Hand-over note after the visit to the amusement-hall operator.

They want a six-axis racing simulator: one rider in a moving cockpit with seat, wheel, pedals and three screens. They need 100 a year. They run the machines themselves, and their own technicians repair them.

- Rider: up to 120 kg, climbing in from the hall floor without loose steps.
- Motion from mid-height, one direction at a time: 200 mm up and down, 150 mm fore-and-aft and sideways, and 12 degrees of roll, pitch and yaw, each way. Vertical speed 200 mm/s. Cues of 0.4 g vertical and 0.25 g level.
- Parked, it must go into their goods lift: 2.5 m wide, 2.2 m deep, 2.2 m high, 600 kg without rider.
- Hall floors may not be drilled. Two staff must be able to move the machine.
- Supply: single-phase 230 V, 5.3 kW at most.
- Duty: 10 hours a day, 300 days a year, for five years, in dusty halls at 10 to 35 °C.
- Rider and attendant each need a stop. No single failed switch may let the cockpit sink. If the mains fail, the attendant must bring the rider down within 15 minutes.
- Repairs: two people with hand tools and props, on site. They want few kinds of spare part.

They already stock two items that we must fit:
- Screens: 42 inch, 948 x 548 mm, 8 kg, with four M6 threads 200 mm apart in a square.
- Seats: on slides with four M8 threads, 304 mm across and 340 mm fore-and-aft.

Process and suppliers are open.

The designer's answer:

**What the motion asks**

The moving part, with a 120 kg rider, comes to about 354 kg by estimate. The hard requirements are 12 degrees of tilt in a machine that parks under 2.2 m, and cues on a machine that may not be bolted down.

**Six equal legs, not a stack of axes**

A stack (lift, two slides, three pivots) needs several kinds of drive, and each carries those above it. Six equal legs between base and cockpit give the same freedoms with one set of spares, so I take them.

The feet stand 850 mm out and 190 mm to each side of three arms. The heads stand 950 mm out. A parked leg is 993 mm between joints and rises 804 mm, at 54 degrees. From mid-stroke, 12 degrees of pitch takes the legs from 25 to 370 mm of extension, and 200 mm of heave from 30 to 378 mm. A 300 mm stroke would fail; I choose 400 mm.

**Hanging the rider between the legs**

A cockpit standing on top of its joints would have its floor at 1,101 mm, the joints' height, or higher. Slung between them on three bent tubes, the floor is at 756 mm. The screens' top is then at 1,961 mm; with the high floor it would reach 2,306 mm and miss the lift.

Three screens in a flat row measure 2,852 mm. With the outer two turned in 50 degrees, the width is 2,207 mm.

**Force in a leg**

At rest each leg carries 354 x 9.81 / 6 / 0.81 = 710 N, and with 0.4 g of heave 1,000 N. My estimate for the worst pose is 1,850 N, still to be tested.

A 750 W servo motor gives 2.39 N m. Through a ball screw of 5 mm lead that is 2.39 x 2π x 0.9 / 0.005 = 2.7 kN, which I rate at 2.5 kN, with peaks of 7.5 kN. A sliding screw at 35 % efficiency would give only 1.05 kN. At 3,000 rpm the leg moves at 250 mm/s.

The ball screw runs back under load, so each motor has a spring brake. It must hold 1,850 x 0.005 x 0.9 / 2π = 1.3 N m; its rating has still to be had from the maker. A motor beside the leg would shorten it, but the brake would then hold through a belt, and a broken belt would drop that leg. The motor therefore sits in line, with a jaw coupling rated at 12 N m against a peak of 7.2.

**The load's way round the motor**

The foot's rod end can't pass through the motor, so a steel tube, 114.3 mm across with a 3 mm wall, carries the load round it. Two windows let out heat and leads. The webs left between them have about 700 mm², so 7.5 kN gives 11 MPa.

Above it, an aluminium housing holds two 7202 angular-contact bearings. Their cap clamps the outer rings with 12 kN, more than the peak thrust. The barrel is clamped by three M8 tie rods and comes off without cutting or pressing. If a leg runs onto its outer buffer at peak thrust, each rod's share is 2.5 kN.

A bronze piston holds the ball nut and slides on a steel key rail, which takes the screw's torque. Urethane buffers lie about 5 mm beyond each end of the stroke.

**Joints that follow every pose**

A rod end alone tilts too little. Each foot therefore has a vertical swivel and a pin, and each head a pin and a swivel inclined 45 degrees. The rod also turns in its piston. Each swivel runs in two 32006 taper roller bearings, which take the fork's tilting moment. All twelve swivels are alike.

**Standing free**

The base is a three-armed 6.35 mm deck on a ring of rectangular tube, with two braked castors at each arm's end. Rider, machine and 0.4 g of heave average (646 + 142) / 6 = 131 kg a castor, against a rating of 150. Level cues can take one castor past that, so three levelling feet are screwed down snug for play, to share the peaks. The castors themselves must be rated for the worst load without the feet, which has to be worked out; larger ones would raise the deck. The feet may not lift a wheel, since three feet make a smaller base than six castors. I estimate tipping at 0.54 g at the end of the surge, and the controller holds level cues to 0.3 g.

**Cradle and welds**

The cradle tubes are 41.3 mm S235 with a 7.94 mm wall, and the floor rails between them have 6.35 mm. Their welds are the frame's fatigue point. Such a joint endures a stress swing of 33 MPa or more. But a crack could drop the rider, and EN 1993-1-9 then asks a factor of 1.35, so 24.4 MPa at most. With walls of 6.35 and 4.76 mm I estimate 26 MPa at 0.4 g of heave, which is too much. The thicker walls make both sections at least 1.112 times as strong in bending, and raise the moving mass from 345 to 354 kg. The swing is then 26 x 354 / 345 / 1.112 = 24.0 MPa. That leaves hardly any room, so the controller holds heave cues to 0.4 g. This estimate doesn't show that the welds last: the swing in the worst pose, level cues included, has to be worked out before release, and above 24.4 MPa the joints need heavier tube.

**Processes for a hundred machines**

At 100 a year no casting or press tool is worth having. Frames are sawn or bent tube and laser-cut, folded plate, welded in jigs and powder coated. A step's sides are 279 mm deep under a top only 170 mm wide, so the press brake can fold the second side only part of the way; it is closed by hand over a block. Cabinet panels are 1.9 mm sheet with clinch nuts, so every panel unscrews. Most of the leg's parts, usually 600 of a kind a year, are turned from bar and tube. That asks for round shapes, with bearing seats and their shoulders bored in one chucking.

Motors, drives, screws, bearings, rod ends, castors, switchgear, pedals and wheel are bought.

**Stopping, and coming down without mains**

Both stop buttons act on a two-channel safety relay, which drops two contactors in series and the brakes' supply. Each brake opens only through three switches in series, so one failed switch can't release it.

A battery is meant to keep the 24 V rail up for about 20 minutes. While the attendant holds a key, the controller opens one brake at a time and lets that leg shorten slowly.

**Leads that move**

Each leg's three leads are clamped on the leg and on the deck, so only a 440 mm loop between the clips moves. The cockpit's nine leads share one 25 mm sleeve in a rolling loop of about 100 mm radius. A motor's power plug is rectangular and its encoder plug round, so they can't be swapped.

**Assembly and repair**

The base is welded, coated and put on its castors. Most of the electrics go in on one plate. The legs are pinned to the cockpit, which is lowered from a hoist until the six eyes enter the upright foot forks. Seat, controls and screens follow.

To change a leg, the technicians prop the cockpit, unplug the motor, unclip the limit switches and their leads, and draw two pins held by circlips. On the bench, a key through a plugged hole in the housing reaches the coupling's upper screw.

**Check against the brief**

- Rider of 120 kg: drive force met at rest and in heave, at 1.0 kN of the rated 2.5; the worst pose is to be tested.
- Climbing in: to be tested with riders. The built-in sill and step give rises of 198, 279 and 279 mm. A step 132 mm lower would leave a last rise of 411, which is high. Parked, the cradle hangs 235 mm above the step's top, and from there a leg that lengthens lifts it or leaves it where it is.
- Travel: met by the stroke, one direction at a time. Heave reaches 224 mm up and 237 mm down; 150 mm of surge or sway uses 135 to 279 mm of stroke, and 12 degrees about any axis 25 to 370 mm.
- Vertical speed: met, 275 mm/s at the top of travel, where it is lowest.
- Cues of 0.4 and 0.25 g: to be tested, for tipping and for the cradle's welds, which by estimate are only just within their limit.
- Lift size: met, at 2.21 x 1.93 x 1.96 m.
- Mass: 493 kg estimated, 526 kg by adding up the pieces. Either is under 600 kg; to be weighed.
- No drilling, moved by two: it stands free, and the push is to be tested. The castors' rating is missed in play, until their worst load is worked out and stronger ones are chosen.
- 5.3 kW: to be tested. All ratings together come to about 5.4 kW before the drives' losses, though cues don't load all six motors fully at once. So the controller must cap the drives' joint input at 5.3 - 0.9 = 4.4 kW, which isn't in the model yet.
- Five years: to be tested. At a mean 1 kN a screw rated at 15.2 kN lasts 15.2³ million turns, or 17,500 km; 15,000 hours at 100 mm/s is 5,400 km. The 7202 bearings, welds, seals and bushes are less certain; their lives have to be worked out for the same duty.
- Dust and 10 to 35 °C: missed for dust, as the cabinet's air inlets lack filters, which must be added. The heat in cabinet and motors at 35 °C is then to be calculated.
- Stops and single failed switch: provided for in the circuit; each switch's failure is to be tested.
- Down in 15 minutes: to be tested. The rail's full 8.4 A would drain 3.4 Ah in 24 minutes, but a lead-acid battery gives much less at that current. Its time under the lowering load must be worked out, and a larger one fitted if it falls short. The battery ages and needs a yearly check.
- Repairs: hand tools suffice to change a leg, to be tried on site; its pressed bearings are work for a bench. The legs share all their parts, but are assembled in two hands, for the side of plugs and limit switches.
- Stocked screens and seats: met, with holes for M6 screws 200 mm apart in a square and for M8 screws at 304 x 340 mm.

Two more points stay open. With the legs at extreme combinations the cradle clears the cylinders by only about 6 mm. A bystander's hand could be crushed there, or the rider's, reaching over the seat's edge. So the machine needs a free-standing fence, its gate switch wired to the safety relay, which takes hall space, and the cockpit needs side guards that still let the rider climb in. Both needs are missed so far: the fence's distance, its gate and how it stands unbolted, and the guards' extent and opening, have to be worked out. And the rods have wipers but no bellows, so dust must be cleaned off them, at intervals yet to be set by trial, or bellows added.

The model below still lacks the stronger castors, the fence, the side guards, the air filters and the power cap. All of them must be in place before release.

design.py (build123d, millimetres) builds the pieces and their assembly, and ends with product, the parts list, where each made piece names the folder of its shop programs. Part 1 of 5:

FILE: design.py
"""Six-axis racing simulator: a cockpit with three screens, hung on six ball-screw cylinders over a three-armed base."""
import math
from collections import defaultdict

from build123d import *


# ---------------------------------------------------------------- stock: sheet in gauge sizes; plate, tube and bar in inch sizes
SHEET, TRAY_T, THIN_PLATE, PLATE, DECK_T, PAD_T, CASTOR_PAD_T = 1.9, 2.28, 3.04, 4.76, 6.35, 12.7, 15.88
WALL, LIGHT_WALL, BASE_WALL = 2.3, 1.9, 3  # tube walls
SMALL_TUBE, BEAM_TUBE, POST_TUBE = 38.1, 50.8, 76.2
SHEET_R, PLATE_R = 2, 6  # inside radii on the brake
EDGE_BREAK = 0.5  # ground on the rims of the plates that are too large to tumble
CLINCH, STUD_D, STANDOFF = (5.4, 7.9, 2), 4, (4.2, 12)  # self-clinching M4 nut (hole, body, height), M4 stud and M3 standoff
CLEAR = {3: 3.4, 4: 4.5, 5: 5.5, 6: 6.6, 8: 9, 10: 11}
PITCH = {3: 0.5, 4: 0.7, 5: 0.8, 6: 1, 8: 1.25, 10: 1.5, 16: 2, 24: 3}
SIN60, TAN30 = math.sin(math.radians(60)), math.tan(math.radians(30))
UP, ALONG_X, ALONG_Y = Vector(0, 0, 1), Vector(1, 0, 0), Vector(0, 1, 0)
ON = (Align.CENTER, Align.CENTER, Align.MIN)
UNDER = (Align.CENTER, Align.CENTER, Align.MAX)

# ---------------------------------------------------------------- base; r runs out along an arm, w across it
ARMS, NODES = (210, 330, 90), (270, 30, 150)  # directions of the base's arms and of the cockpit's nodes
CASTOR_H, CASTOR_WHEEL, CASTOR_TRAIL, CASTOR_AT, CASTOR_STEM = 137.5, 100, 38, (855, 185), (16, 18)
RAIL_W, RAIL_H = 38.1, 50.8
RAIL_Z = CASTOR_H
DECK_Z = RAIL_Z + RAIL_H
DECK_TOP = DECK_Z + DECK_T
BASE_SIDE, ARM_HALF, ARM_END = 522, 248, 918
ARM_ROOT = 2 * (BASE_SIDE - ARM_HALF * SIN60)
TIP_CUT, NOTCH_R, NOTCH_HALF = 45, 790, 85
PRONG = [(ARM_ROOT, ARM_HALF), (ARM_END - TIP_CUT, ARM_HALF), (ARM_END, ARM_HALF - TIP_CUT * TAN30), (ARM_END, NOTCH_HALF), (NOTCH_R, NOTCH_HALF)]
FOOT_R, FOOT_M, FOOT_LIFT, FOOT_BASE, FOOT_STUD = NOTCH_R - BEAM_TUBE / 2, 24, 22, 80, 150
BOSS_HOLE, BOSS_D, BOSS_H = 32, 44, 14  # a foot's boss passes both walls of the rail
STEP_FROM, STEP_TO, STEP_HALF, STEP_H = 558, 782, 85, 279  # halfway from the sill to the cockpit's floor
STEP_SCREWS = [(r, w) for r in (STEP_FROM + 25, STEP_TO - 25) for w in (16 - STEP_HALF, STEP_HALF - 16)]
TREAD_SLOT, TREAD_PITCH = (22, 4.5), 26
SILL_FROM, SILL_HALF = STEP_TO + 4, 140
SILL_SCREWS = [(r, w) for r in (SILL_FROM + 16, ARM_END - 16) for w in (12 - SILL_HALF, SILL_HALF - 12)]

# ---------------------------------------------------------------- end joints: swivel, clevis, pin and rod end
UNIT_SIDE, UNIT_BOLTS, UNIT_FLANGE, UNIT_BOSS, UNIT_HUB = 88.9, 64, 16, 61, 25.5  # the swivel's housing
STEM_D, SWIVEL_D, SWIVEL_W, CUP_W = 30, 55, 17, 13  # two 32006 taper roller bearings back to back take the clevis's moment
CONE_SEAT, CUP_SEAT = STEM_D + 0.01, SWIVEL_D - 0.02  # k5 and N7; each ring stands on a shoulder, and the stem's nut holds the set together
CUP_BACKS, NECK_D, NECK_R, SEAL_H = (1, -5), 35, 0.8, 7  # heights of the housing's two shoulders; the stem's collar, its root and its seal
STEM_THREAD, STEM_NUT = (25, 1.5), (38, 10.5)  # the nut that preloads the pair
UNIT_SPIGOT, UNIT_HOLE, PAD_SIDE = (63, 19), 63.3, 86  # the housing's pilot, and its hole in deck or node
STEM = 102  # from the swivel's seat to the pin
CLEVIS_W, CLEVIS_T, CLEVIS_TOP, CLEVIS_BACK, CLEVIS_CUT = 63.5, 44.45, 22, 56, 11
SLOT_W, SLOT_DEEP, SLOT_R, SLOT_LEAD, PIN_LEAD = 31.3, 36, 8.5, 2, 0.8
PIN_D, PIN_GROUND, PIN_HEAD, PIN_HEAD_H = 25, 24.98, 30, 3
EYE_D, EYE_W, BALL_D, BALL_W, SHANK_AT, SHANK_END, SHANK_M = 60, 22, 42.86, 31, 37, 94, 24  # ISO 12240-4, series K
JAM_NUT_H, TAIL_SHANK_END = 12, 74  # the lower rod end's stud is sawn short to clear the motor
CIRCLIPS = {12: (11.5, 1.0, 1.8, 3.3, 1.7), 25: (23.9, 1.2, 3, 4.4, 2)}  # DIN 471: groove, thickness, width, lugs, plier holes
CLIP_GROOVE = 1.3

# ---------------------------------------------------------------- cockpit frame
NODE_R, NODE_DEEP, NODE_HALF, NODE_SOLE, NODE_LOW, NODE_TOP = 950, 114, 165, 73, 1134, 1262
NODE_SEAT = 39  # a swivel's centre lies so far out and up from the sole's edge
CRADLE_D, CRADLE_BEND, CRADLE_Z = 41.275, 75, 732  # 1 5/8 inch tube
CRADLE_WALL, FLOOR_RAIL_WALL = 7.94, 6.35  # cues of 0.4 g in heave, the controller's limit, swing the welds between the two by 24.0 MPa; 24.4 is allowed
CRADLE_CORNER = (290, 484)  # of the front tube's lower run; it clears the cylinders' heads with any legs on their buffers
CRADLE_KNEE, CRADLE_END, CRADLE_W, CRADLE_TOP = 825, 1002, 138, 1236.5  # it turns into a node and runs through it, welded under its top
FLOOR_Z, FLOOR_EDGE = CRADLE_Z + CRADLE_D / 2, 454
FLOOR_TOP = FLOOR_Z + THIN_PLATE
COPE_D, COPE_BACK, COPE_REACH = 41.5, 8, 45  # the floor rails' fishmouths
RUNNER_X, RUNNER_REAR = 188, -545
RUNNER_TOP = FLOOR_TOP + SMALL_TUBE
RISER_HALF, RISER_T, RISER_TOP, RISER_Y, SLIDE_X = 208, 31.75, 898, (-520, -180), 152
SLEEVE_D, SLEEVE_L, SLEEVE_HOLE, WEDGE_WASHER = 15.875, 35, 16, (13.5, 8.7, 2.5)  # each seat screw clamps a sleeve that is welded through its bar
BEAM_Y, POST_IN, POST_W = 570, 920, -107
BEAM_FRONT = BEAM_Y + BEAM_TUBE / 2
BLOCK_TOP = NODE_TOP + POST_TUBE
SHELF_Z, SHELF_OUT, SHELF_SPAN, SPEAKER_AT, SPEAKER, SPEAKER_HOLES = 1324, 90, (-65, 95), (854, 15), (36, 150, 78), 100
SCREEN_W, SCREEN_H, SCREEN_EDGE, SCREEN_T, SCREEN_GAP = 948, 548, 22, 50, 4
SCREEN_Y, SCREEN_Z, SCREEN_TURN, VESA, VESA_PLATE, NYLON_H = 700, 1687, 50, 200, 240, 9
SCREEN_HALF = (SCREEN_W + SCREEN_GAP) / 2
SCREEN_RAIL_BACK = SCREEN_T + NYLON_H + THIN_PLATE  # from a screen's face to the rails
SCREEN_RAIL_Y = SCREEN_Y + SCREEN_RAIL_BACK + SMALL_TUBE / 2
SCREEN_RAIL_HALF = SCREEN_HALF + (SCREEN_RAIL_Y - SCREEN_Y) * math.tan(math.radians(SCREEN_TURN / 2))
UPPER_RAIL_Z, UPPER_ARM_L = SCREEN_Z - POST_TUBE / 2, 660
STRUT_X, STRUT_FROM, LEDGE_H, SIDE_LEDGE_L = 335, 1268, 19.05, 270
WHEEL_ARM_X, WHEEL_ARM_END, WHEEL_Y, WHEEL_PLATE, WHEEL_HOLES, STOP_X = 110, 20, 115, (420, 220), (120, 90), 168
WHEEL_Z = NODE_TOP + BEAM_TUBE
TRAY_HALF, TRAY_FROM, TRAY_TO, TRAY_H, PEDAL_Y, PEDAL_PITCH, PEDAL_HOLES = 160, 200, 545, 205, 375, 100, (220, 160)
STRIP, STRIP_HOLES, STRIP_AT, STRIP_PITCH = (48, 190, 44), 206, (40, 135), 36  # the cockpit's socket strip
TRAY_EARTH, TRAY_CLIPS = (-50, 50), [(-113, 18), (-113, 44)]
TRAY_NUTS = [*[(STRIP_AT[0] + s * STRIP_HOLES / 2, STRIP_AT[1]) for s in (-1, 1)], TRAY_EARTH, *TRAY_CLIPS]
LEAD_PLUGS = {  # nose and body of IEC 60320 sheets E and C13, and of HDMI type A
    "Mains plug": ((28, 20, 18), (30, 22, 30)), "Mains coupler": ((23, 15.5, 18), (30, 20, 30)), "Video plug": ((13.9, 4.45, 9), (20, 11, 24))}
PLUG_BOOT, CORD_D = 10, 6
SCREEN_BAY, SCREEN_SOCKET = (120, 100), (22, -135, -37)  # the recess in a screen's back, and a socket in its roof
VESA_HOLE, VESA_WASHER = 12, (22, 6.6, 2)  # a screen shifts 3 each way, and is trued by shims under its spacers
TIE_BAND, TIE_ROOM, LUG_TIE = (1.2, 3.6), 6, 12.4  # a cable tie's section, and what it leaves for the leads

# ---------------------------------------------------------------- the six legs; heights run from the lower pin
FOOT_JOINT = (850, 190, DECK_TOP + STEM)
HEAD_JOINT = (NODE_R, NODE_SOLE + NODE_SEAT + STEM / math.sqrt(2), NODE_LOW + NODE_SEAT - STEM / math.sqrt(2))
LEG_ENDS = [(210, 1, 270, -1), (330, -1, 270, 1), (330, 1, 30, -1), (90, -1, 30, 1), (90, 1, 150, -1), (210, -1, 150, 1)]  # arm, side, node, side
STROKE, LEAD = 400, 5
TAIL_AT, TAIL_D, TAIL_T, SPIGOT_D, TAIL_SPIGOT = 40, 118, 8, 109.45, 20
TUBE_D, TUBE_WALL, TUBE_L, WINDOW, WINDOW_R, RADIAL_EDGE = 114.3, 3, 202, (56, 142), 9, 11
TUBE_SEAT, RADIAL_HOLE, RADIAL_ANGLES = (109.5, 25), 6.1, (-16, 16, 164, 196)  # both ends are bored and faced; two screws stand on each web
TUBE_AT = TAIL_AT + TAIL_T
LEG_CLIP_TURN = 78  # the screw of the clip that holds the leads, below the motor's plugs
HOUSING_D, HOUSING_L, HOUSING_SPIGOT = 114, 94, 24
MOTOR_AT = TUBE_AT + TUBE_L - HOUSING_SPIGOT
MOTOR_SIDE, MOTOR_L, MOTOR_FLANGE, MOTOR_PILOT, MOTOR_BOLTS, MOTOR_SHAFT, MOTOR_SOCKETS = 80, 150, 10, 70, 90, (19, 35), ((-12, -85), (12, -110))  # 80 mm servo flange
COUPLING_D, COUPLING_L, COUPLING_HUB, CLAMP_IN, CLAMP_OFF, CLAMP_SEAT = 40, 50, 18, 8, 14, 5
COUPLING_AT = MOTOR_SHAFT[1] - COUPLING_HUB  # each shaft ends with its hub, short of the spider
KEY_OFF, KEY_HOLE, KEY_PLUG_AT = 9.5, 15, 46
THRUST_D, THRUST_BORE, THRUST_W, THRUST_AT = 35, 15, 11, 77  # 7202
CAP_D, CAP_T, CAP_NOSE, CAP_BOLTS = 63, 6, 2.3, 50  # the cap that clamps the pair's outer rings
CAP_GAP = 0.8  # left under its flange, since a matched pair may be 0.5 narrow
PILOT_D, PILOT_H, PILOT_ROOM = 44, 9, 13  # the housing's boss, and its seat in the barrel's foot
SCREW_D, SCREW_L, DRIVE_END, JOURNAL_L, TIP_D, TIP_L, LOCK_NUT = 20, 510, (12, 19), 31, 12, 12, (22, 8)
SCREW_KEY, SCREW_KEY_AT = (4, 14), 2  # DIN 6885, and its distance from the screw's end
SCREW_AT = MOTOR_AT + THRUST_AT + 2 * THRUST_W
FOOT_AT, FOOT_T, FOOT_SPIGOT, BREATHER_Z = MOTOR_AT + HOUSING_L, 15, 10, 10
BARREL_D, BARREL_RAW_BORE, BARREL_L = 69.85, 63.5, 554  # 2 3/4 x 1/8 inch tube
BARREL_BORE, BARREL_SPIGOT = 64, 63.92  # one honed bore guides the piston and centres the spigots of foot and gland
BARREL_AT = FOOT_AT + FOOT_T
NUT_AT, NUT_D, NUT_L, NUT_FLANGE, NUT_BOLTS = 376, 36, 41, (58, 10), 47
GREASE_TURN, GREASE_PORT = 22.5, 10  # the ball nut's nipple, and the barrel's port that faces it when the leg is parked
PISTON_D, PISTON_L, PISTON_WEB = 62.8, 64, 14
BAND_D, BAND_T, BAND_W, BAND_AT = 63.85, 1.55, 25, 32  # the guide band
MAGNET, MAGNET_AT, LIMIT_PAST = (8, 3), 23, 20  # a limit switch sees the magnet from 17 away, so it opens 3 beyond the stroke and stays open on the buffer
RAIL_KEY, RAIL_KEY_Y, RAIL_KEY_IN = (15.875, 4.5), 26.1, 10  # the flat bar that keeps the piston from turning: section, inner face, length in each spigot
ROD_TUBE, ROD_BORE, ROD_D = 38.1, 22.225, 34.88  # 1 1/2 x 5/16 inch tube, turned and ground
SPANNER_HOLE, SPANNER_AT = (4.2, 3), 7  # for a DIN 1810 B pin spanner, under the rod's end
JOURNAL_D, END_PLAY = 31, 0.1  # the rod turns in the piston, since the rod ends' balls tilt too little to let the leg twist
ROD_THREAD, ROD_NUT, ROD_NUT_SLOT = (28, 1), (35.5, 8), (4.763, 1.5)  # the nut that takes the rod's pull
ROD_AT = NUT_AT + PISTON_L
GUIDE_D, GUIDE_L = 21.9, 9
ROD_BUFFER, FOOT_BUFFER, BUFFER_BORE, BUFFER_SEAT = (50, 34, 12), (36, 24, 20), 35, 4  # both grip by 3 % of stretch
GLAND_AT, GLAND_IN, GLAND_COLLAR, GLAND_PILOT, BUSH, WIPER = BARREL_AT + BARREL_L, 32, 8, 50, (35, 39, 30), (43, 5)
HEAD_D, HEAD_T = 115, 7.94
TIE_D, TIE_CIRCLE, TIE_ANGLES, TIE_IN, TIE_L, TIE_THREAD = 7.938, 96, (60, 180, 300), 15, 611, 20  # 5/16 inch bar

# ---------------------------------------------------------------- cabinet
CABINET_LONG, CABINET_SHORT, EAVE, CABINET_H, INSET = 440, 526, 200, 303, 80  # distances of the long and short faces from the axis
SLOPE = math.degrees(math.atan2(INSET, CABINET_H - EAVE))
SLOPE_L = math.hypot(INSET, CABINET_H - EAVE)
LONG_HALF, SHORT_HALF = (CABINET_SHORT - CABINET_LONG / 2) / SIN60, (CABINET_LONG - CABINET_SHORT / 2) / SIN60
PANEL_FOOT, PANEL_TOP, PANEL_TAB, SEAM = 22, 26, 26, 1.2
FOOT_SCREW_OUT, LID_SCREW_IN, SCREW_END, TAB_SCREW_IN, TAB_SCREW_Z = 13, 15, 18, 14, (50, 150)
LID_SCREW_X = {"long": 200, "short": 100}
FAN_X, FAN_Z, FAN_SIDE, FAN_HOLES, FAN_BORE, FAN_T = 224, 104, 120, 105, 115.6, 25
BOX_W, BOX_H, BOX_DEEP, BOX_LIP, BOX_SCREWS = 212, 114, 36, 20, (226, 136)
BEZEL = (246, 150)
BREAKER_X, BREAKER_NOSE, BREAKER_HOLES, MAINS_AT, MAINS_M = (62, -14), (36, 45), (18, 64), (-82, -30), 20
CHEVRONS, CHEVRON_PITCH, CHEVRON, CHEVRON_LINE, CHEVRON_V, COVER_LIP = 9, 59, (54, 32), 7, 66, 14
LIGHT_OPENING, DIFFUSER, LED_STRIP = (564, 58), (556, 52, 3), (270, 10, 2)
LIGHT_TRAY, LIGHT_TRAY_T, LIGHT_TRAY_LIP = (280, 58, 20), 1.21, 12  # length, width and depth inside
COVER_SCREWS = [(0, 114), *[(s * x, v) for s in (-1, 1) for x, v in ((238, 114), (302, 97), (330, 18))]]
LIGHT_BAR, BAR_PITCH, BAR_Y = (52, 300, 8), 100, -100
LEAD_GLAND, LEAD_GLAND_M, GLAND_L, WIRE_CLIP = (140, 32), 32, 27, (100, 174)  # each leg's leads enter by a gland
RESISTOR_R, RESISTOR_HOLES, WIRE_D = 490, 200, 5  # the braking resistors lie on the deck, inside the short panels
LEG_LEADS, GLAND_SPREAD = {"motor": (9, 3, 0), "encoder": (6, -4.5, 0), "limits": (4.5, -2, 4.6)}, 1.25  # diameter and place in a leg's bundle, which opens out in its gland
LEAD_CLIP, LEAD_CLIP_TURN = (625, 180), 65  # the screw of the bundle's clip on the deck, and the bundle's way there
LEAD_LOOP = [(782, 179, 108), (777, 188, 62), (768, 228, 22), (755, 280, 2), (715, 318, -14), (662, 308, -12), (636, 255, 9), (625, 213, 9.5)]  # its slack hangs over the deck's edge
P_CLIP_D, P_CLIP_W, P_CLIP_T, P_CLIP_BEND = 14, 12, 0.8, 1.5  # a lined clip squeezes the 15 mm bundle; width, thickness and bend of its band
P_CLIP_HOLE, P_CLIP_HX, P_CLIP_END, P_CLIP_LEGS = 5.3, 14, 20, 1.8  # its screw hole; from the bundle to the screw and to the legs' end; both legs' height
P_CLIP_LINER, P_CLIP_RUN, P_CLIP_ARC, P_CLIP_WIDE = 1.5, 6.5, 292, 14.4  # its rubber: thickness, straight run, wrap and width
P_CLIP_EYE = P_CLIP_D / 2 + P_CLIP_LINER + P_CLIP_T
CLIP_WALL, CLIP_EAR, CLIP_W = 2.3, 7.5, 12
DECK_EARTH, PANEL_EARTH, BOX_EARTH, LID_EARTH = (130, -350), (140, 165), (82, 28), (180, -150)
VENT, VENT_PITCH, VENTS, VENT_Z = (6, 90), 16, 21, 104  # air inlets
BUNDLE_D, BUNDLE_AT, BUNDLE_M, STOP_HOLE = 25, (255, 50), 40, 22.3
PENDANT, PENDANT_AT, PENDANT_PITCH = (80, 190, 65), (120, 1750), 58
PENDANT_LEAD, PENDANT_GLAND, PENDANT_M = 9, (-255, 50), 20
DECK_PLATE_X, DECK_PLATE_Y, DECK_PLATE_H, DECK_PLATE_FOOT = 335, (-320, 235), 20, 22  # the electrics' plate and all on it
PLATE_SCREWS = [(s * (DECK_PLATE_X + 13), y) for s in (-1, 1) for y in (-290, 190)]
DRIVE_PITCH, DRIVE_Y, DRIVE, DRIVE_HOLES = 88, 140, (70, 170, 140), 158
DRIVE_X = [(k - 2.5) * DRIVE_PITCH for k in range(6)]
COMPUTER_AT, COMPUTER, COMPUTER_HOLES = (-222, -150), (200, 250, 95), (150, 268)
BOARD_AT, BOARD, BOARD_T, STANDOFF_H = (10, -50), (200, 160), 1.6, STANDOFF[1] - TRAY_T
BOARD_HOLES = [*[(x, y) for x in (-95, 0, 95) for y in (-75, 75)], (-56, 7), (56, 7)]
BOARD_SOCKET_X, BOARD_SOCKET_Y, BOARD_LIMIT_Y, BOARD_BRAKE_Y = [(k - 2.5) * 28 for k in range(6)], 43, 8, -57
BOARD_INLET, BOARD_STOP, BOARD_LOWER, BOARD_USB = (76, -73), (26, -73), (-24, -73), (-76, -72)
BATTERY_AT, BATTERY, BATTERY_HOLES = (215, -45), (100, 140, 100), 156
FILTER_AT, FILTER, FILTER_HOLES = (265, -215), (60, 110, 45), 126
AMPLIFIER_AT, AMPLIFIER, AMPLIFIER_HOLES = (-297, 130), (56, 100, 35), 116
DIN_AT, DIN_L, DIN_HOLES = (55, -235), 320, 300
EARTH_BAR_AT, EARTH_BAR, EARTH_BAR_HOLES, EARTH_BAR_FOOT = (100, -302), (226, 9, 12), 214, 3
EARTH_WAYS, EARTH_PITCH, EARTH_ENTRY = 24, 8, (5, 4.5)  # the last: a way's hole and its height


# ================================================================ helpers
def polar(r, w, turn, z=0):
    """The point r out along the direction turn, and w to the left of it."""
    return Vector(r, w, z).rotate(Axis.Z, turn)


def frame(origin, z, x=None):
    """A place with its z, and if it matters its x, along the given directions."""
    return Location(Plane(origin=origin, x_dir=x, z_dir=z))


def grid(across, along, at=(0, 0)):
    return [(at[0] + i * across / 2, at[1] + j * along / 2) for i in (-1, 1) for j in (-1, 1)]


def ring(d, angles):
    return [tuple(polar(d / 2, 0, a))[:2] for a in angles]


def broken(points):
    """A turned outline (diameter, z, chamfer if any) with its chamfers worked in."""
    out = []
    for k, (d, z, *edge) in enumerate(points):
        for other in (points[k - 1], points[(k + 1) % len(points)]) if edge else ():
            step = edge[0] / math.hypot((other[0] - d) / 2, other[1] - z)
            out.append((d + (other[0] - d) * step, z + (other[1] - z) * step))
        out += [] if edge else [(d, z)]
    return out


def half_section(points):
    """The face that is revolved about z for a turned outline."""
    with BuildSketch(Plane.XZ) as section:
        Polygon(*[(d / 2, z) for d, z in broken(points)], align=None)
    return section.sketch


def turned(points):
    with BuildPart() as part:
        revolve(half_section(points), Axis.Z)
    return part.part


def sleeve(outer, inner, length, edge=0.3):
    return [(inner, 0, edge), (outer, 0, edge), (outer, length, edge), (inner, length, edge)]


def drill(place, d, depth, thread=0):
    """A blind hole with the drill's point, sunk along -z of place; a tapped one has its full diameter for the thread's depth."""
    core = d - PITCH[d] if thread else d
    mouth = [(d, 1), (d, -thread), (core, -thread)] if thread else [(d, 1)]
    revolve(place * half_section([(0, 1), *mouth, (core, -depth), (0, -depth - 0.18 * core)]), Axis(place.position, Plane(place).z_dir), mode=Mode.SUBTRACT)


def radial(turn, d, z, aside=0):
    """The place on a cylinder of diameter d that looks outward."""
    return frame(polar(d / 2, aside, turn, z), polar(1, 0, turn), UP)


def rims(plate):
    """The outer edges of a flat plate's two faces."""
    faces = plate.faces().sort_by(Axis.Z)
    return [*faces[0].outer_wire().edges(), *faces[-1].outer_wire().edges()]


def corner_radius(wall):
    return round(1.5 * wall, 1)


def box_tube(w, h, wall, start, end, mitres=(0, 0)):
    """A sawn rectangular tube along x, w wide and h high; each cut leans by its mitre, as seen from above."""
    near, far = (math.tan(math.radians(m)) * w for m in mitres)
    with BuildPart() as tube:
        with BuildSketch(Plane.YZ.offset(start - 2 * w)):
            RectangleRounded(w, h, corner_radius(wall))
            RectangleRounded(w - 2 * wall, h - 2 * wall, corner_radius(wall) - wall, mode=Mode.SUBTRACT)
        extrude(amount=end - start + 4 * w)
        with BuildSketch():
            Polygon((start - near, -w), (end - far, -w), (end + far, w), (start + near, w), align=None)
        extrude(amount=h, both=True, mode=Mode.INTERSECT)
    return tube.part


def bent_section(plane, points, t, r):
    """The section of a folded strip: its skin follows points, its thickness lies to the left, and each bend has the inside radius r."""
    corners = [Vector(*p) for p in points]
    ways = [(b - a).normalized() for a, b in zip(corners, corners[1:])]
    lefts = [UP.cross(w) for w in ways]
    inner = [c + (a + b) * (t / (1 + a.dot(b))) for c, a, b in zip(corners, [lefts[0], *lefts], [*lefts, lefts[-1]])]
    with BuildSketch(plane) as section:
        Polygon(*corners, *inner[::-1], align=None)
        for k in range(1, len(corners) - 1):
            to_left = ways[k - 1].cross(ways[k]).Z > 0
            for point, radius in ((corners[k], r + t * to_left), (inner[k], r + t * (not to_left))):
                fillet(section.vertices().sort_by_distance(point)[0], radius)
    return section.sketch


def setback(angle, t, r):
    """From the corner of the sketched skin back to the start of a bend."""
    return (r + t * (angle > 0)) * math.tan(math.radians(abs(angle)) / 2)


def bend(plane, start, end, angle, t, r):
    """Adds a bend at the edge start to end of a leaf that was extruded from plane, toward its normal if angle is positive.
    Gives the next leaf's plane: its origin is the new corner, x runs along the edge and y away from it."""
    a, b = plane.from_local_coords(start), plane.from_local_coords(end)
    edge = Plane((a + b) / 2, b - a, plane.z_dir)
    axis = Axis(edge.origin + edge.z_dir * (r + t if angle > 0 else -r), edge.x_dir * math.copysign(1, angle))
    revolve(Face(Wire.make_polygon([a, b, b + edge.z_dir * t, a + edge.z_dir * t])), axis, abs(angle))
    return Plane(edge.origin + edge.y_dir * setback(angle, t, r), edge.x_dir, edge.z_dir.rotate(Axis((0, 0, 0), edge.x_dir), angle))


def hexagon(long, short):
    """Corners of a three-fold hexagon whose long sides face the nodes and whose short sides face the arms."""
    half = (long - short / 2) / SIN60
    return [tuple(polar(short, s * half, a))[:2] for a in ARMS for s in (-1, 1)]


LEGS = [(polar(FOOT_JOINT[0], s * FOOT_JOINT[1], arm, FOOT_JOINT[2]), polar(HEAD_JOINT[0], t * HEAD_JOINT[1], node, HEAD_JOINT[2])) for arm, s, node, t in LEG_ENDS]
LEG_L = (LEGS[0][1] - LEGS[0][0]).length
ROD_L = LEG_L - SHANK_AT - JAM_NUT_H - ROD_AT
CLIP_SCREWS = [polar(LEAD_CLIP[0], s * LEAD_CLIP[1], arm) for arm in ARMS for s in (-1, 1)]
PANEL_SCREWS = [polar(reach + FOOT_SCREW_OUT, s * (half - SCREW_END), turn) for turns, reach, half in ((NODES, CABINET_LONG, LONG_HALF), (ARMS, CABINET_SHORT, SHORT_HALF)) for turn in turns for s in (-1, 1)]
DECK_SCREWS = [polar(r, w, arm) for arm in ARMS for r, w in (*SILL_SCREWS, (RESISTOR_R, -RESISTOR_HOLES / 2), (RESISTOR_R, RESISTOR_HOLES / 2))]
LID_SCREWS = [polar(reach - INSET - LID_SCREW_IN, s * LID_SCREW_X[kind], turn) for turns, reach, kind in ((NODES, CABINET_LONG, "long"), (ARMS, CABINET_SHORT, "short")) for turn in turns for s in (-1, 1)]


# ================================================================ base
DECK_OUTLINE = [tuple(polar(r, w, arm))[:2] for arm in ARMS for r, w in (*[(r, -w) for r, w in PRONG[:3]], *PRONG[2::-1])]


def deck_blank():
    with BuildPart() as deck:
        with BuildSketch():
            Polygon(*DECK_OUTLINE, align=None)
            for arm in ARMS:
                with Locations(Rot(0, 0, arm)):
                    with Locations((FOOT_R, 0)):
                        Circle(FOOT_M / 2 + 1, mode=Mode.SUBTRACT)
                    with Locations((FOOT_JOINT[0], FOOT_JOINT[1]), (FOOT_JOINT[0], -FOOT_JOINT[1])):
                        Circle(UNIT_HOLE / 2, mode=Mode.SUBTRACT)
                        with GridLocations(UNIT_BOLTS, UNIT_BOLTS, 2, 2):
                            Circle(CLEAR[10] / 2, mode=Mode.SUBTRACT)
            with Locations(*PANEL_SCREWS, *PLATE_SCREWS, *CLIP_SCREWS):  # tapped M5
                Circle(5 / 2, mode=Mode.SUBTRACT)
            with Locations(DECK_EARTH, *DECK_SCREWS):  # tapped M4
                Circle(4 / 2, mode=Mode.SUBTRACT)
        extrude(amount=DECK_T)
    return deck.part


def make_deck():
    with BuildPart() as deck:
        add(deck_blank())
        chamfer(rims(deck), EDGE_BREAK)
    return deck.part


def ring_rail(outer_length):
    half = outer_length / 2 - RAIL_W / 2 * TAN30
    return dict(w=RAIL_W, h=RAIL_H, wall=BASE_WALL, start=-half, end=half, mitres=(-30, 30))


NOTCH_RAIL_HALF = ARM_HALF - PLATE
TUBES = {  # the sawn tubes of the base but for their outer faces
    "Long rail": ring_rail(2 * (ARM_ROOT - BASE_SIDE / 2) / SIN60),
    "Cross rail": ring_rail(2 * ARM_HALF),
    "Notch rail": dict(w=BEAM_TUBE, h=RAIL_H, wall=BASE_WALL, start=-NOTCH_RAIL_HALF, end=NOTCH_RAIL_HALF),
}


def make_long_rail():
    return box_tube(**TUBES["Long rail"])


def make_cross_rail():
    return box_tube(**TUBES["Cross rail"])


def make_notch_rail():
    with BuildPart() as rail:
        add(box_tube(**TUBES["Notch rail"]))
        Cylinder(BOSS_HOLE / 2, 2 * RAIL_H, mode=Mode.SUBTRACT)  # for the levelling foot
    return rail.part


def make_skirt():
    """Runs round one prong of an arm; turned over, round the other."""
    with BuildPart() as skirt:
        extrude(bent_section(Plane.XY, [(r - ARM_ROOT, w) for r, w in PRONG[::-1]], PLATE, PLATE_R), RAIL_H / 2, both=True)
    return skirt.part


def make_joint_pad():
    """Backs each swivel and holds its four M10 threads"""
    with BuildPart() as pad:
        with BuildSketch():
            RectangleRounded(PAD_SIDE, PAD_SIDE, 10)
            Circle(UNIT_SPIGOT[0] / 2 + 0.5, mode=Mode.SUBTRACT)
            with GridLocations(UNIT_BOLTS, UNIT_BOLTS, 2, 2):
                Circle(10 / 2, mode=Mode.SUBTRACT)
        extrude(amount=PAD_T)
    return pad.part


def make_castor_pad():
    """Closes a prong from below, flush inside its skirt; its origin is the castor's axis"""
    inset = PLATE + 0.1
    with BuildPart() as pad:
        with BuildSketch() as flat:
            outline = [(NOTCH_R - PLATE, ARM_HALF), *PRONG[1:4], (NOTCH_R - PLATE, NOTCH_HALF)]
            Polygon(*[(r - CASTOR_AT[0], w - CASTOR_AT[1]) for r, w in outline[::-1]], align=None)
            offset(amount=-inset)
            fillet(flat.vertices(), 8)
            Circle(CASTOR_STEM[0] / 2, mode=Mode.SUBTRACT)  # tapped M16
        extrude(amount=CASTOR_PAD_T / 2, both=True)
    return pad.part


FOOT_BOSS = [(FOOT_M, -BOSS_H, 0.5), (BOSS_D, -BOSS_H, 0.5), (BOSS_D, 0), (BOSS_HOLE - 0.2, 0), (BOSS_HOLE - 0.2, RAIL_H - 0.3, 0.5), (FOOT_M, RAIL_H - 0.3, 0.5)]


def make_foot_boss():
    with BuildPart() as boss:
        revolve(half_section(FOOT_BOSS), Axis.Z)
    return boss.part


def make_step():
    """A box on each arm, open outward, that covers the levelling foot's stud. x runs outward, and z = 0 is the underside of its top."""
    t, r, relief = SHEET, SHEET_R, 1.5
    near, far, half, drop = t + r, STEP_TO - STEP_FROM - 4, STEP_HALF - t - r, STEP_H - t
    with BuildPart() as step:
        with BuildSketch():
            Polygon((near, relief - half), (near + relief, -half), (far, -half), (far, half), (near + relief, half), (near, half - relief), align=None)
            with Locations(*[(reach - STEP_FROM, w) for reach, w in STEP_SCREWS]):
                Circle(CLINCH[0] / 2, mode=Mode.SUBTRACT)
        extrude(amount=t)
        walls = [((near, relief - half), (near, half - relief), (r + relief + t, r + relief + t))]
        walls += [(*[(near + relief, s * half), (far, s * half)][::s], (r + relief - 0.5, 0)[::s]) for s in (-1, 1)]
        for start, end, (left, right) in walls:  # below its bend each wall widens to close the corners
            x = math.dist(start, end) / 2
            with BuildSketch(bend(Plane.XY, start, end, -90, t, r)):
                Polygon((x, r), (x + right, r + 4), (x + right, drop), (-x - left, drop), (-x - left, r + 4), (-x, r), align=None)
            extrude(amount=t)
    return step.part


def tread_pattern(columns, rows):
    return [Pos((i - (columns - 1) / 2) * TREAD_PITCH, (j - (rows - 1) / 2) * TREAD_PITCH) * Rot(0, 0, 45 if (i + j) % 2 else -45) for i in range(columns) for j in range(rows)]


def make_tread_plate():
    """Covers a step's top and outer end."""
    t, length, drop = THIN_PLATE, STEP_TO - STEP_FROM, STEP_H - 1
    with BuildPart() as tread:
        extrude(bent_section(Plane.XZ, [(0, 0), (length, 0), (length, -drop)], t, 4), STEP_HALF, both=True)
        with BuildSketch():
            with Locations((length / 2 - 2, 0)):
                with Locations(*tread_pattern(7, 5)):
                    SlotOverall(*TREAD_SLOT)
            with Locations(*[(r - STEP_FROM, w) for r, w in STEP_SCREWS]):
                Circle(CLEAR[4] / 2)
        extrude(amount=t, mode=Mode.SUBTRACT)
        with BuildSketch(Plane.YZ.offset(length)):
            with Locations((0, -drop / 2 - 6)):
                with Locations(*tread_pattern(6, 4)):
                    SlotOverall(*TREAD_SLOT)
        extrude(amount=t, mode=Mode.SUBTRACT)
    return tread.part


def make_sill_plate():
    """Lies on an arm's end, between its two swivels."""
    middle = (SILL_FROM + ARM_END) / 2
    with BuildPart() as sill:
        with BuildSketch():
            RectangleRounded(ARM_END - SILL_FROM, 2 * SILL_HALF, 3)
            with Locations(*tread_pattern(4, 9)):
                SlotOverall(*TREAD_SLOT, mode=Mode.SUBTRACT)
            with Locations(*[(r - middle, w) for r, w in SILL_SCREWS]):
                Circle(CLEAR[4] / 2, mode=Mode.SUBTRACT)
        extrude(amount=THIN_PLATE)
    return sill.part


# ================================================================ cabinet; a panel's x runs along it, y up and z inward
EAVE_BACK, TOP_BACK = setback(SLOPE, SHEET, SHEET_R), setback(90 - SLOPE, SHEET, SHEET_R)
SLOPE_PLANE = Plane((0, EAVE, 0), ALONG_X, (0, -INSET, CABINET_H - EAVE))
TAB_CORNER = LONG_HALF - SHEET / SIN60  # the tabs lap inside the short panels


def slope_half(half, v):
    """Half the width of a sloping face, v up from the eave."""
    return half - SEAM - v * INSET / SLOPE_L * TAN30


def panel(kind):
    """Wall, foot, slope and top flange of one side of the cabinet; the long ones have a tab at each end."""
    t, r, long = SHEET, SHEET_R, kind == "long"
    half = LONG_HALF if long else SHORT_HALF
    wall = TAB_CORNER - setback(60, t, r) if long else half - SEAM
    low, high = t + r, EAVE - EAVE_BACK
    eave, ridge = wall - 2.5 * long, slope_half(half, SLOPE_L) - 1
    with BuildPart() as side:
        with BuildSketch():
            with Locations((0, low)):
                Rectangle(2 * eave, high - low, align=(Align.CENTER, Align.MIN))
            with Locations((0, EAVE / 2)):
                Rectangle(2 * wall, EAVE - 16)
            with Locations(PANEL_EARTH):
                Circle(STUD_D / 2, mode=Mode.SUBTRACT)
        extrude(amount=t)
        with BuildSketch(bend(Plane.XY, (eave, low), (-eave, low), -90, t, r)):
            with Locations((0, r)):
                Rectangle(2 * eave, PANEL_FOOT - r, align=(Align.CENTER, Align.MIN))
            with Locations((half - SCREW_END, FOOT_SCREW_OUT), (SCREW_END - half, FOOT_SCREW_OUT)):
                Circle(CLEAR[5] / 2, mode=Mode.SUBTRACT)
        extrude(amount=t)
        slope = bend(Plane.XY, (-eave, high), (eave, high), SLOPE, t, r)
        with BuildSketch(slope):
            right = [(eave, EAVE_BACK), (slope_half(half, 18), 18), (ridge, SLOPE_L - TOP_BACK)]
            Polygon(*right, *[(-x, v) for x, v in right[::-1]], align=None)
        extrude(amount=t)
        with BuildSketch(bend(slope, (-ridge, SLOPE_L - TOP_BACK), (ridge, SLOPE_L - TOP_BACK), 90 - SLOPE, t, r)):
            tip = ridge - PANEL_TOP * TAN30
            Polygon((ridge, TOP_BACK), (tip, PANEL_TOP), (-tip, PANEL_TOP), (-ridge, TOP_BACK), align=None)
            with Locations((LID_SCREW_X[kind], LID_SCREW_IN), (-LID_SCREW_X[kind], LID_SCREW_IN)):
                Circle(CLINCH[0] / 2, mode=Mode.SUBTRACT)
        extrude(amount=t)
        for s in (-1, 1) if long else ():
            with BuildSketch(bend(Plane.XY, *[(s * wall, EAVE - 8), (s * wall, 8)][::s], 60, t, r)):
                with Locations((0, setback(60, t, r))):
                    Rectangle(EAVE - 16, PANEL_TAB, align=(Align.CENTER, Align.MIN))
                with Locations(*[(s * (EAVE / 2 - z), TAB_SCREW_IN + t * TAN30) for z in TAB_SCREW_Z]):
                    Circle(CLINCH[0] / 2, mode=Mode.SUBTRACT)
            extrude(amount=t)
    return side.part


def make_rear_panel():
    with BuildPart() as rear:
        add(panel("long"))
        with BuildSketch():
            with Locations((-FAN_X, FAN_Z), (FAN_X, FAN_Z)):
                Circle(FAN_BORE / 2)
                with GridLocations(FAN_HOLES, FAN_HOLES, 2, 2):
                    Circle(CLEAR[4] / 2)
            with Locations((0, FAN_Z)):
                RectangleRounded(BOX_W, BOX_H, 2)
                with GridLocations(*BOX_SCREWS, 2, 2):
                    Circle(CLEAR[4] / 2)
        extrude(amount=SHEET, mode=Mode.SUBTRACT)
        with BuildSketch(SLOPE_PLANE):
            with Locations((0, CHEVRON_V)):
                RectangleRounded(*LIGHT_OPENING, 3)
            with Locations(*COVER_SCREWS):
                Circle(CLINCH[0] / 2)
        extrude(amount=SHEET, mode=Mode.SUBTRACT)
    return rear.part


def vented_panel():
    with BuildPart() as side:
        add(panel("long"))
        with BuildSketch():
            with Locations((0, VENT_Z)):
                with GridLocations(VENT_PITCH, 0, VENTS, 1):
                    SlotOverall(VENT[1], VENT[0], rotation=90)
        extrude(amount=SHEET, mode=Mode.SUBTRACT)
    return side.part


def make_left_panel():
    """Takes the cockpit's cable bundle"""
    with BuildPart() as side:
        add(vented_panel())
        with Locations(BUNDLE_AT):
            Cylinder(BUNDLE_M / 2 + 0.2, 2 * SHEET, mode=Mode.SUBTRACT)
    return side.part


def make_right_panel():
    """Takes the lead of the attendant's pendant"""
    with BuildPart() as side:
        add(vented_panel())
        with Locations(PENDANT_GLAND):
            Cylinder(PENDANT_M / 2 + 0.1, 2 * SHEET, mode=Mode.SUBTRACT)
    return side.part


def make_short_panel():
    with BuildPart() as side:
        add(panel("short"))
        with BuildSketch():
            with Locations(*[(s * LEAD_GLAND[0], LEAD_GLAND[1]) for s in (-1, 1)]):
                Circle(LEAD_GLAND_M / 2 + 0.2)
            with Locations(*[(s * x, z) for s in (-1, 1) for x, z in (WIRE_CLIP, *[(SHORT_HALF - TAB_SCREW_IN, z) for z in TAB_SCREW_Z])]):
                Circle(CLEAR[4] / 2)
        extrude(amount=SHEET, mode=Mode.SUBTRACT)
    return side.part


def make_chevron_cover():
    """Lies on the rear slope, with a lip over the eave. Its origin is on the eave of its outer skin."""
    t, r = SHEET, 4
    back, lap = setback(SLOPE, t, r), t * math.tan(math.radians(SLOPE / 2))
    eave = slope_half(LONG_HALF, 0)
    length, high = CHEVRON
    notch = CHEVRON_LINE * math.hypot(length, high / 2) / (high / 2) * 0.8
    with BuildPart() as cover:
        with BuildSketch():
            top = slope_half(LONG_HALF, SLOPE_L - 2)
            Polygon((eave, back), (top, SLOPE_L - 2), (-top, SLOPE_L - 2), (-eave, back), align=None)
            with Locations(*[(x, v + lap) for x, v in COVER_SCREWS]):
                Circle(CLEAR[4] / 2, mode=Mode.SUBTRACT)
            with Locations((0, CHEVRON_V + lap)):
                with GridLocations(CHEVRON_PITCH, 0, CHEVRONS, 1):
                    half = [(length / 2, 1.5), (2 - length / 2, high / 2), (-length / 2, high / 2 - CHEVRON_LINE + 1)]
                    Polygon(*half, (length / 2 - notch, 0), *[(x, -v) for x, v in half[::-1]], align=None, mode=Mode.SUBTRACT)
        extrude(amount=t)
        with BuildSketch(bend(Plane.XY, (eave, back), (-eave, back), SLOPE, t, r)):
            with Locations((0, back)):
                Rectangle(2 * eave, COVER_LIP - back, align=(Align.CENTER, Align.MIN))
        extrude(amount=t)
    return cover.part


def make_diffuser():
    with BuildPart() as diffuser:
        with BuildSketch():
            RectangleRounded(*DIFFUSER[:2], 3)
        extrude(amount=DIFFUSER[2])
    return diffuser.part


def make_light_tray():
    """Holds an LED strip facing its window, and reflects the rest. x runs along it, and its lips are taped to the sheet at z = 0"""
    length, wide, deep = LIGHT_TRAY
    half = [(wide / 2, deep), (wide / 2, 0), (wide / 2 + LIGHT_TRAY_LIP, 0)]
    with BuildPart() as tray:
        extrude(bent_section(Plane.YZ, [*[(-y, z) for y, z in half[::-1]], *half], LIGHT_TRAY_T, 1.5), length / 2, both=True)
    return tray.part


def make_lid():
    with BuildPart() as lid:
        with BuildSketch() as flat:
            Polygon(*hexagon(CABINET_LONG - INSET - 2, CABINET_SHORT - INSET - 2), align=None)
            fillet(flat.vertices(), 6)
            with Locations(*LID_SCREWS):
                Circle(CLEAR[4] / 2, mode=Mode.SUBTRACT)
            with Locations(LID_EARTH):
                Circle(STUD_D / 2, mode=Mode.SUBTRACT)
            with Locations((0, BAR_Y)):
                with GridLocations(BAR_PITCH, 0, 3, 1):
                    RectangleRounded(LIGHT_BAR[0] - 24, LIGHT_BAR[1] - 20, 3, mode=Mode.SUBTRACT)
        extrude(amount=SHEET)
    return lid.part


def make_light_bar():
    with BuildPart() as bar:
        with BuildSketch():
            RectangleRounded(*LIGHT_BAR[:2], 5)
        extrude(amount=LIGHT_BAR[2])
    return bar.part


def make_breaker_box():
    """The recess behind the rear window. z = 0 is the back plate's outer face, and the walls rise toward the panel."""
    t, r = SHEET, SHEET_R
    back = setback(90, t, r)
    x, y = BOX_W / 2 + t - back, BOX_H / 2 + t - back
    with BuildPart() as box:
        with BuildSketch():
            Rectangle(2 * x, 2 * y - 4)
            Rectangle(2 * x - 4, 2 * y)
            with Locations(*[(-at, 0) for at in BREAKER_X]):
                Rectangle(BREAKER_NOSE[0] + 0.6, BREAKER_NOSE[1] + 0.6, mode=Mode.SUBTRACT)
                with GridLocations(*BREAKER_HOLES, 2, 2):
                    Circle(CLEAR[3] / 2, mode=Mode.SUBTRACT)
            with Locations((-MAINS_AT[0], MAINS_AT[1])):
                Circle(MAINS_M / 2 + 0.1, mode=Mode.SUBTRACT)
            with Locations(BOX_EARTH):
                Circle(STUD_D / 2, mode=Mode.SUBTRACT)
        extrude(amount=t)
        for s in (-1, 1):
            with BuildSketch(bend(Plane.XY, (s * x, s * (y - 2)), (s * x, -s * (y - 2)), 90, t, r)):
                with Locations((0, back)):
                    Rectangle(2 * y - 4, BOX_DEEP - 0.3 - back, align=(Align.CENTER, Align.MIN))
            extrude(amount=t)
            wall = bend(Plane.XY, (-s * (x - 2), s * y), (s * (x - 2), s * y), 90, t, r)
            with BuildSketch(wall):
                with Locations((0, back)):
                    Rectangle(2 * x - 4, BOX_DEEP - t - r - back, align=(Align.CENTER, Align.MIN))
            extrude(amount=t)
            with BuildSketch(bend(wall, (2 - x, BOX_DEEP - t - r), (x - 2, BOX_DEEP - t - r), -90, t, r)):
                right = [(x - 2, r), (BOX_SCREWS[0] / 2 + 8, r + 1.5), (BOX_SCREWS[0] / 2 + 8, BOX_LIP)]
                Polygon(*right, *[(-u, v) for u, v in right[::-1]], align=None)
                with Locations(*[(u * BOX_SCREWS[0] / 2, (BOX_SCREWS[1] - BOX_H) / 2 - t) for u in (-1, 1)]):
                    Circle(CLINCH[0] / 2, mode=Mode.SUBTRACT)
            extrude(amount=t)
    return box.part


def make_breaker_bezel():
    with BuildPart() as bezel:
        with BuildSketch():
            RectangleRounded(*BEZEL, 3)
            RectangleRounded(BOX_W, BOX_H, 2, mode=Mode.SUBTRACT)
            with GridLocations(*BOX_SCREWS, 2, 2):
                Circle(CLEAR[4] / 2, mode=Mode.SUBTRACT)
        extrude(amount=SHEET)
    return bezel.part


PLATE_THREADS = {  # clinch nuts of the electrics' plate, by what they hold
    "drive": [(x, DRIVE_Y + s * DRIVE_HOLES / 2) for x in DRIVE_X for s in (-1, 1)],
    "computer": grid(*COMPUTER_HOLES, COMPUTER_AT),
    "filter": [(FILTER_AT[0], FILTER_AT[1] + s * FILTER_HOLES / 2) for s in (-1, 1)],
    "battery": [(BATTERY_AT[0], BATTERY_AT[1] + s * BATTERY_HOLES / 2) for s in (-1, 1)],
    "rail": [(DIN_AT[0] + s * DIN_HOLES / 2, DIN_AT[1]) for s in (-1, 1)],
    "amplifier": [(AMPLIFIER_AT[0], AMPLIFIER_AT[1] + s * AMPLIFIER_HOLES / 2) for s in (-1, 1)],
    "earth bar": [(EARTH_BAR_AT[0] + s * EARTH_BAR_HOLES / 2, EARTH_BAR_AT[1]) for s in (-1, 1)],
    "earth": [(235, -300)],
}


def make_mounting_plate():
    """Carries the electrics on two feet and two stiffening edges"""
    t, r, (rear, front) = TRAY_T, 2.5, DECK_PLATE_Y
    back = setback(-90, t, r) + t
    x, middle, half = DECK_PLATE_X - back, (rear + front) / 2, (front - rear) / 2 - back
    with BuildPart() as plate:
        with BuildSketch():
            with Locations((0, middle)):
                Rectangle(2 * x, 2 * half - 6)
                Rectangle(2 * x - 6, 2 * half)
            with Locations(*sum(PLATE_THREADS.values(), [])):
                Circle(CLINCH[0] / 2, mode=Mode.SUBTRACT)
            with Locations(*[(BOARD_AT[0] + u, BOARD_AT[1] + v) for u, v in BOARD_HOLES]):
                Circle(STANDOFF[0] / 2, mode=Mode.SUBTRACT)
        extrude(amount=t)
        for s in (-1, 1):
            with BuildSketch(bend(Plane.XY, (-s * (x - 3), middle + s * half), (s * (x - 3), middle + s * half), -90, t, r)):
                with Locations((0, r)):
                    Rectangle(2 * x - 6, DECK_PLATE_H - r, align=(Align.CENTER, Align.MIN))
            extrude(amount=t)
            leg = bend(Plane.XY, (s * x, middle + s * (half - 3)), (s * x, middle - s * (half - 3)), -90, t, r)
            with BuildSketch(leg):
                with Locations((0, r)):
                    Rectangle(2 * half - 6, DECK_PLATE_H - r - back, align=(Align.CENTER, Align.MIN))
            extrude(amount=t)
            with BuildSketch(bend(leg, (3 - half, DECK_PLATE_H - back), (half - 3, DECK_PLATE_H - back), 90, t, r)):
                with Locations((0, back)):
                    Rectangle(2 * half - 6, DECK_PLATE_FOOT + t - back, align=(Align.CENTER, Align.MIN))
                with Locations(*[(s * (middle - v), u - DECK_PLATE_X + t) for u, v in PLATE_SCREWS if u > 0]):
                    Circle(CLEAR[5] / 2, mode=Mode.SUBTRACT)
            extrude(amount=t)
    return plate.part

def make_motion_board():
    """The bare board of the six-channel motion controller"""
    with BuildPart() as board:
        with BuildSketch():
            Rectangle(*BOARD)
            with Locations(*BOARD_HOLES):
                Circle(3.2 / 2, mode=Mode.SUBTRACT)
            with Locations(*[(x, BOARD_SOCKET_Y) for x in BOARD_SOCKET_X]):
                with GridLocations(0, 47.04, 1, 2):  # jack posts of a 25-way D-sub, IEC 60807
                    Circle(3.2 / 2, mode=Mode.SUBTRACT)
        extrude(amount=BOARD_T)
    return board.part


# ================================================================ end joints
def groove_section(d, root, z, width):
    """The section of a groove in a shaft, from z up."""
    return half_section([(root, z), (d + 2, z), (d + 2, z + width), (root, z + width)])


UNIT_CORNER, UNIT_SHOULDER = (UNIT_SIDE - UNIT_BOLTS) / 2, 48
UNIT_PILOT = [(UNIT_SPIGOT[0], -UNIT_SPIGOT[1], 1), (UNIT_SPIGOT[0], 0)]
UNIT_OUTSIDE = [(UNIT_BOSS + 2, UNIT_FLANGE), (UNIT_BOSS, UNIT_HUB, 1.5)]
UNIT_BORE = [(CUP_SEAT, UNIT_HUB, 0.5), (CUP_SEAT, CUP_BACKS[0]), (UNIT_SHOULDER, CUP_BACKS[0]), (UNIT_SHOULDER, CUP_BACKS[1]), (CUP_SEAT, CUP_BACKS[1]), (CUP_SEAT, -UNIT_SPIGOT[1], 0.5)]


def make_swivel_housing():
    """A bearing's cup stands on each side of its shoulder; z = 0 is the seat."""
    with BuildPart() as housing:
        with BuildSketch():
            RectangleRounded(UNIT_SIDE, UNIT_SIDE, UNIT_CORNER)
            Circle(UNIT_BOSS / 2, mode=Mode.SUBTRACT)
            with GridLocations(UNIT_BOLTS, UNIT_BOLTS, 2, 2):
                Circle(CLEAR[10] / 2, mode=Mode.SUBTRACT)
        extrude(amount=UNIT_FLANGE)
        revolve(half_section(UNIT_PILOT + UNIT_OUTSIDE + UNIT_BORE), Axis.Z)
    return housing.part


NECK_END, STEM_NUT_AT = CUP_BACKS[0] + SWIVEL_W - STEM, CUP_BACKS[1] - SWIVEL_W - STEM  # the backs of the two cones
STEM_STEP, STEM_END, STEM_RELIEF = STEM_NUT_AT + 2, STEM_NUT_AT - STEM_NUT[1] - 1.5, (22.7, 2.65)
CLEVIS_STEM = [(NECK_D, -CLEVIS_BACK), (NECK_D, NECK_END, 0.5), (CONE_SEAT, NECK_END), (CONE_SEAT, STEM_STEP, 0.8), (STEM_THREAD[0], STEM_STEP), (STEM_THREAD[0], STEM_END, 1), (0, STEM_END)]


def make_clevis():
    """A fork on a stem; its origin is the pin's centre."""
    with BuildPart() as clevis:
        with BuildSketch(Plane.XZ) as side:
            with Locations((0, CLEVIS_TOP)):
                Rectangle(CLEVIS_T, CLEVIS_TOP + CLEVIS_BACK, align=(Align.CENTER, Align.MAX))
            chamfer(side.vertices().group_by(Axis.Y)[-1], CLEVIS_CUT)
            Circle(PIN_D / 2, mode=Mode.SUBTRACT)
        extrude(amount=CLEVIS_W / 2, both=True)
        chamfer(clevis.edges().filter_by(GeomType.CIRCLE), PIN_LEAD)
        with BuildSketch(Plane.YZ):
            RectangleRounded(SLOT_W, 2 * SLOT_DEEP, SLOT_R)
            with Locations((0, CLEVIS_TOP)):  # the mouth leads the ball in
                Trapezoid(SLOT_W + 2 * SLOT_LEAD, SLOT_LEAD, 45, rotation=180, align=(Align.CENTER, Align.MIN))
        extrude(amount=CLEVIS_T, both=True, mode=Mode.SUBTRACT)
        revolve(half_section([(0, -CLEVIS_BACK), *CLEVIS_STEM]), Axis.Z)  # the stem is k5 in the 32006's 30 mm bore
        fillet(clevis.edges().filter_by(GeomType.CIRCLE).filter_by_position(Axis.Z, NECK_END - 0.1, NECK_END + 0.1).sort_by(SortBy.RADIUS)[0], NECK_R)
        revolve(groove_section(STEM_THREAD[0], STEM_RELIEF[0], STEM_STEP - STEM_RELIEF[1], STEM_RELIEF[1]), Axis.Z, mode=Mode.SUBTRACT)
    return clevis.part


PIN_GRIP = CLEVIS_W + 0.2
CLEVIS_PIN = [(0, -PIN_HEAD_H), (PIN_HEAD, -PIN_HEAD_H, 0.8), (PIN_HEAD, 0), (PIN_GROUND, 0), (PIN_GROUND, PIN_GRIP + 4, 1), (0, PIN_GRIP + 4)]


def make_clevis_pin():
    with BuildPart() as pin:
        revolve(half_section(CLEVIS_PIN), Axis.Z)
        revolve(groove_section(PIN_D, CIRCLIPS[PIN_D][0], PIN_GRIP, CLIP_GROOVE), Axis.Z, mode=Mode.SUBTRACT)
    return pin.part


# ================================================================ leg
TAIL_BOSS, TAIL_SOCKET, TAIL_TOP = (36, SHANK_AT - TAIL_AT), 56, TAIL_T + TAIL_SPIGOT  # the socket that tightens the jam nut has room
TAIL_SEAT = TAIL_BOSS[1] + SHANK_M
TAIL_FLANGE = [(SHANK_M, TAIL_BOSS[1], 0.5), (*TAIL_BOSS, 0.5), (TAIL_BOSS[0], 0), (TAIL_D, 0, 1), (TAIL_D, TAIL_T, 0.5), (SPIGOT_D, TAIL_T), (SPIGOT_D, TAIL_TOP, 1),
               (TAIL_SOCKET, TAIL_TOP, 0.5), (TAIL_SOCKET, TAIL_SEAT), (SHANK_M, TAIL_SEAT)]
RADIAL_DEPTH, CLIP_DEPTH = (16, 12), (15, 12)  # of the holes and their threads, for the tube's screws and for the lead clip's


def make_tail_flange():
    with BuildPart() as flange:
        revolve(half_section(TAIL_FLANGE), Axis.Z)  # M24 x 2 for the rod end
        for turn in RADIAL_ANGLES:
            drill(radial(turn, SPIGOT_D, TAIL_T + RADIAL_EDGE), 6, *RADIAL_DEPTH)
        drill(radial(LEG_CLIP_TURN, SPIGOT_D, TAIL_T + RADIAL_EDGE), 5, *CLIP_DEPTH)
    return flange.part


TUBE_BORE = TUBE_D - 2 * TUBE_WALL
MOTOR_TUBE = [(TUBE_D, 0), (TUBE_D, TUBE_L), (TUBE_SEAT[0], TUBE_L, 0.5), (TUBE_SEAT[0], TUBE_L - TUBE_SEAT[1]), (TUBE_BORE, TUBE_L - TUBE_SEAT[1]),
              (TUBE_BORE, TUBE_SEAT[1]), TUBE_SEAT, (TUBE_SEAT[0], 0, 0.5)]


def make_motor_tube():
    """Carries the leg's load round the motor; two windows let out its heat and its leads."""
    with BuildPart() as tube:
        revolve(half_section(MOTOR_TUBE), Axis.Z)
        with BuildSketch(Plane.XZ):
            with Locations((0, TUBE_L / 2)):
                RectangleRounded(*WINDOW, WINDOW_R)
        extrude(amount=TUBE_D, both=True, mode=Mode.SUBTRACT)
        with Locations(*[radial(turn, TUBE_D, z) for turn in RADIAL_ANGLES for z in (RADIAL_EDGE, TUBE_L - RADIAL_EDGE)]):
            Cylinder(RADIAL_HOLE / 2, 4 * TUBE_WALL, mode=Mode.SUBTRACT)
        with Locations(radial(LEG_CLIP_TURN, TUBE_D, RADIAL_EDGE)):
            Cylinder(CLEAR[5] / 2, 4 * TUBE_WALL, mode=Mode.SUBTRACT)
    return tube.part


CAP_AT = THRUST_AT - CAP_NOSE
COUPLING_ROOM, SHOULDER_D, CAP_SEAT, PILOT_TOP = CAP_D + 1, 29, CAP_AT + CAP_GAP, HOUSING_L + PILOT_H
HOUSING_OUTSIDE = [(SPIGOT_D, 0, 1), (SPIGOT_D, HOUSING_SPIGOT), (HOUSING_D, HOUSING_SPIGOT, 0.3), (HOUSING_D, HOUSING_L, 0.8), (PILOT_D - 0.04, HOUSING_L), (PILOT_D - 0.04, PILOT_TOP, 0.8)]
HOUSING_BORE = [(SHOULDER_D, PILOT_TOP, 0.3), (SHOULDER_D, THRUST_AT + 2 * THRUST_W), (THRUST_D, THRUST_AT + 2 * THRUST_W), (THRUST_D, CAP_SEAT, 0.5), (COUPLING_ROOM, CAP_SEAT),
                (COUPLING_ROOM, 4), (MOTOR_PILOT + 0.04, 4), (MOTOR_PILOT + 0.04, 0, 0.5)]
MOTOR_THREADS, TIE_THREADS, CAP_THREADS = (18, 14), (23, 18), (15, 12)
CLAMP_Z = (COUPLING_AT + CLAMP_IN, COUPLING_AT + COUPLING_L - CLAMP_IN)
CAP_BOLT_AT = ring(CAP_BOLTS, (45, 135, 225, 315))


def make_bearing_housing():
    """Takes the 7202 pair with its cap, the coupling and the motor's 70 mm pilot from below; the barrel's foot lies flat on its top."""
    with BuildPart() as housing:
        revolve(half_section(HOUSING_OUTSIDE + HOUSING_BORE), Axis.Z)
        for at in ring(MOTOR_BOLTS, (45, 135, 225, 315)):
            drill(frame((*at, 0), -UP), 6, *MOTOR_THREADS)
        for at in CAP_BOLT_AT:
            drill(frame((*at, CAP_SEAT), -UP), 5, *CAP_THREADS)
        for at in ring(TIE_CIRCLE, TIE_ANGLES):
            drill(Pos(*at, HOUSING_L), 8, *TIE_THREADS)
        for turn in RADIAL_ANGLES:
            drill(radial(turn, SPIGOT_D, HOUSING_SPIGOT - RADIAL_EDGE), 6, *RADIAL_DEPTH)
        with Locations(radial(0, 20, CLAMP_Z[1], KEY_OFF)):  # a key reaches the coupling's upper screw from the leg's underside
            Cylinder(KEY_HOLE / 2, HOUSING_D / 2, align=ON, mode=Mode.SUBTRACT)
    return housing.part


BEARING_CAP = [(SHOULDER_D, -CAP_T, 0.5), (CAP_D, -CAP_T, 0.5), (CAP_D, 0, 0.5), (THRUST_D - 0.1, 0), (THRUST_D - 0.1, CAP_NOSE, 0.3), (SHOULDER_D, CAP_NOSE, 0.3)]
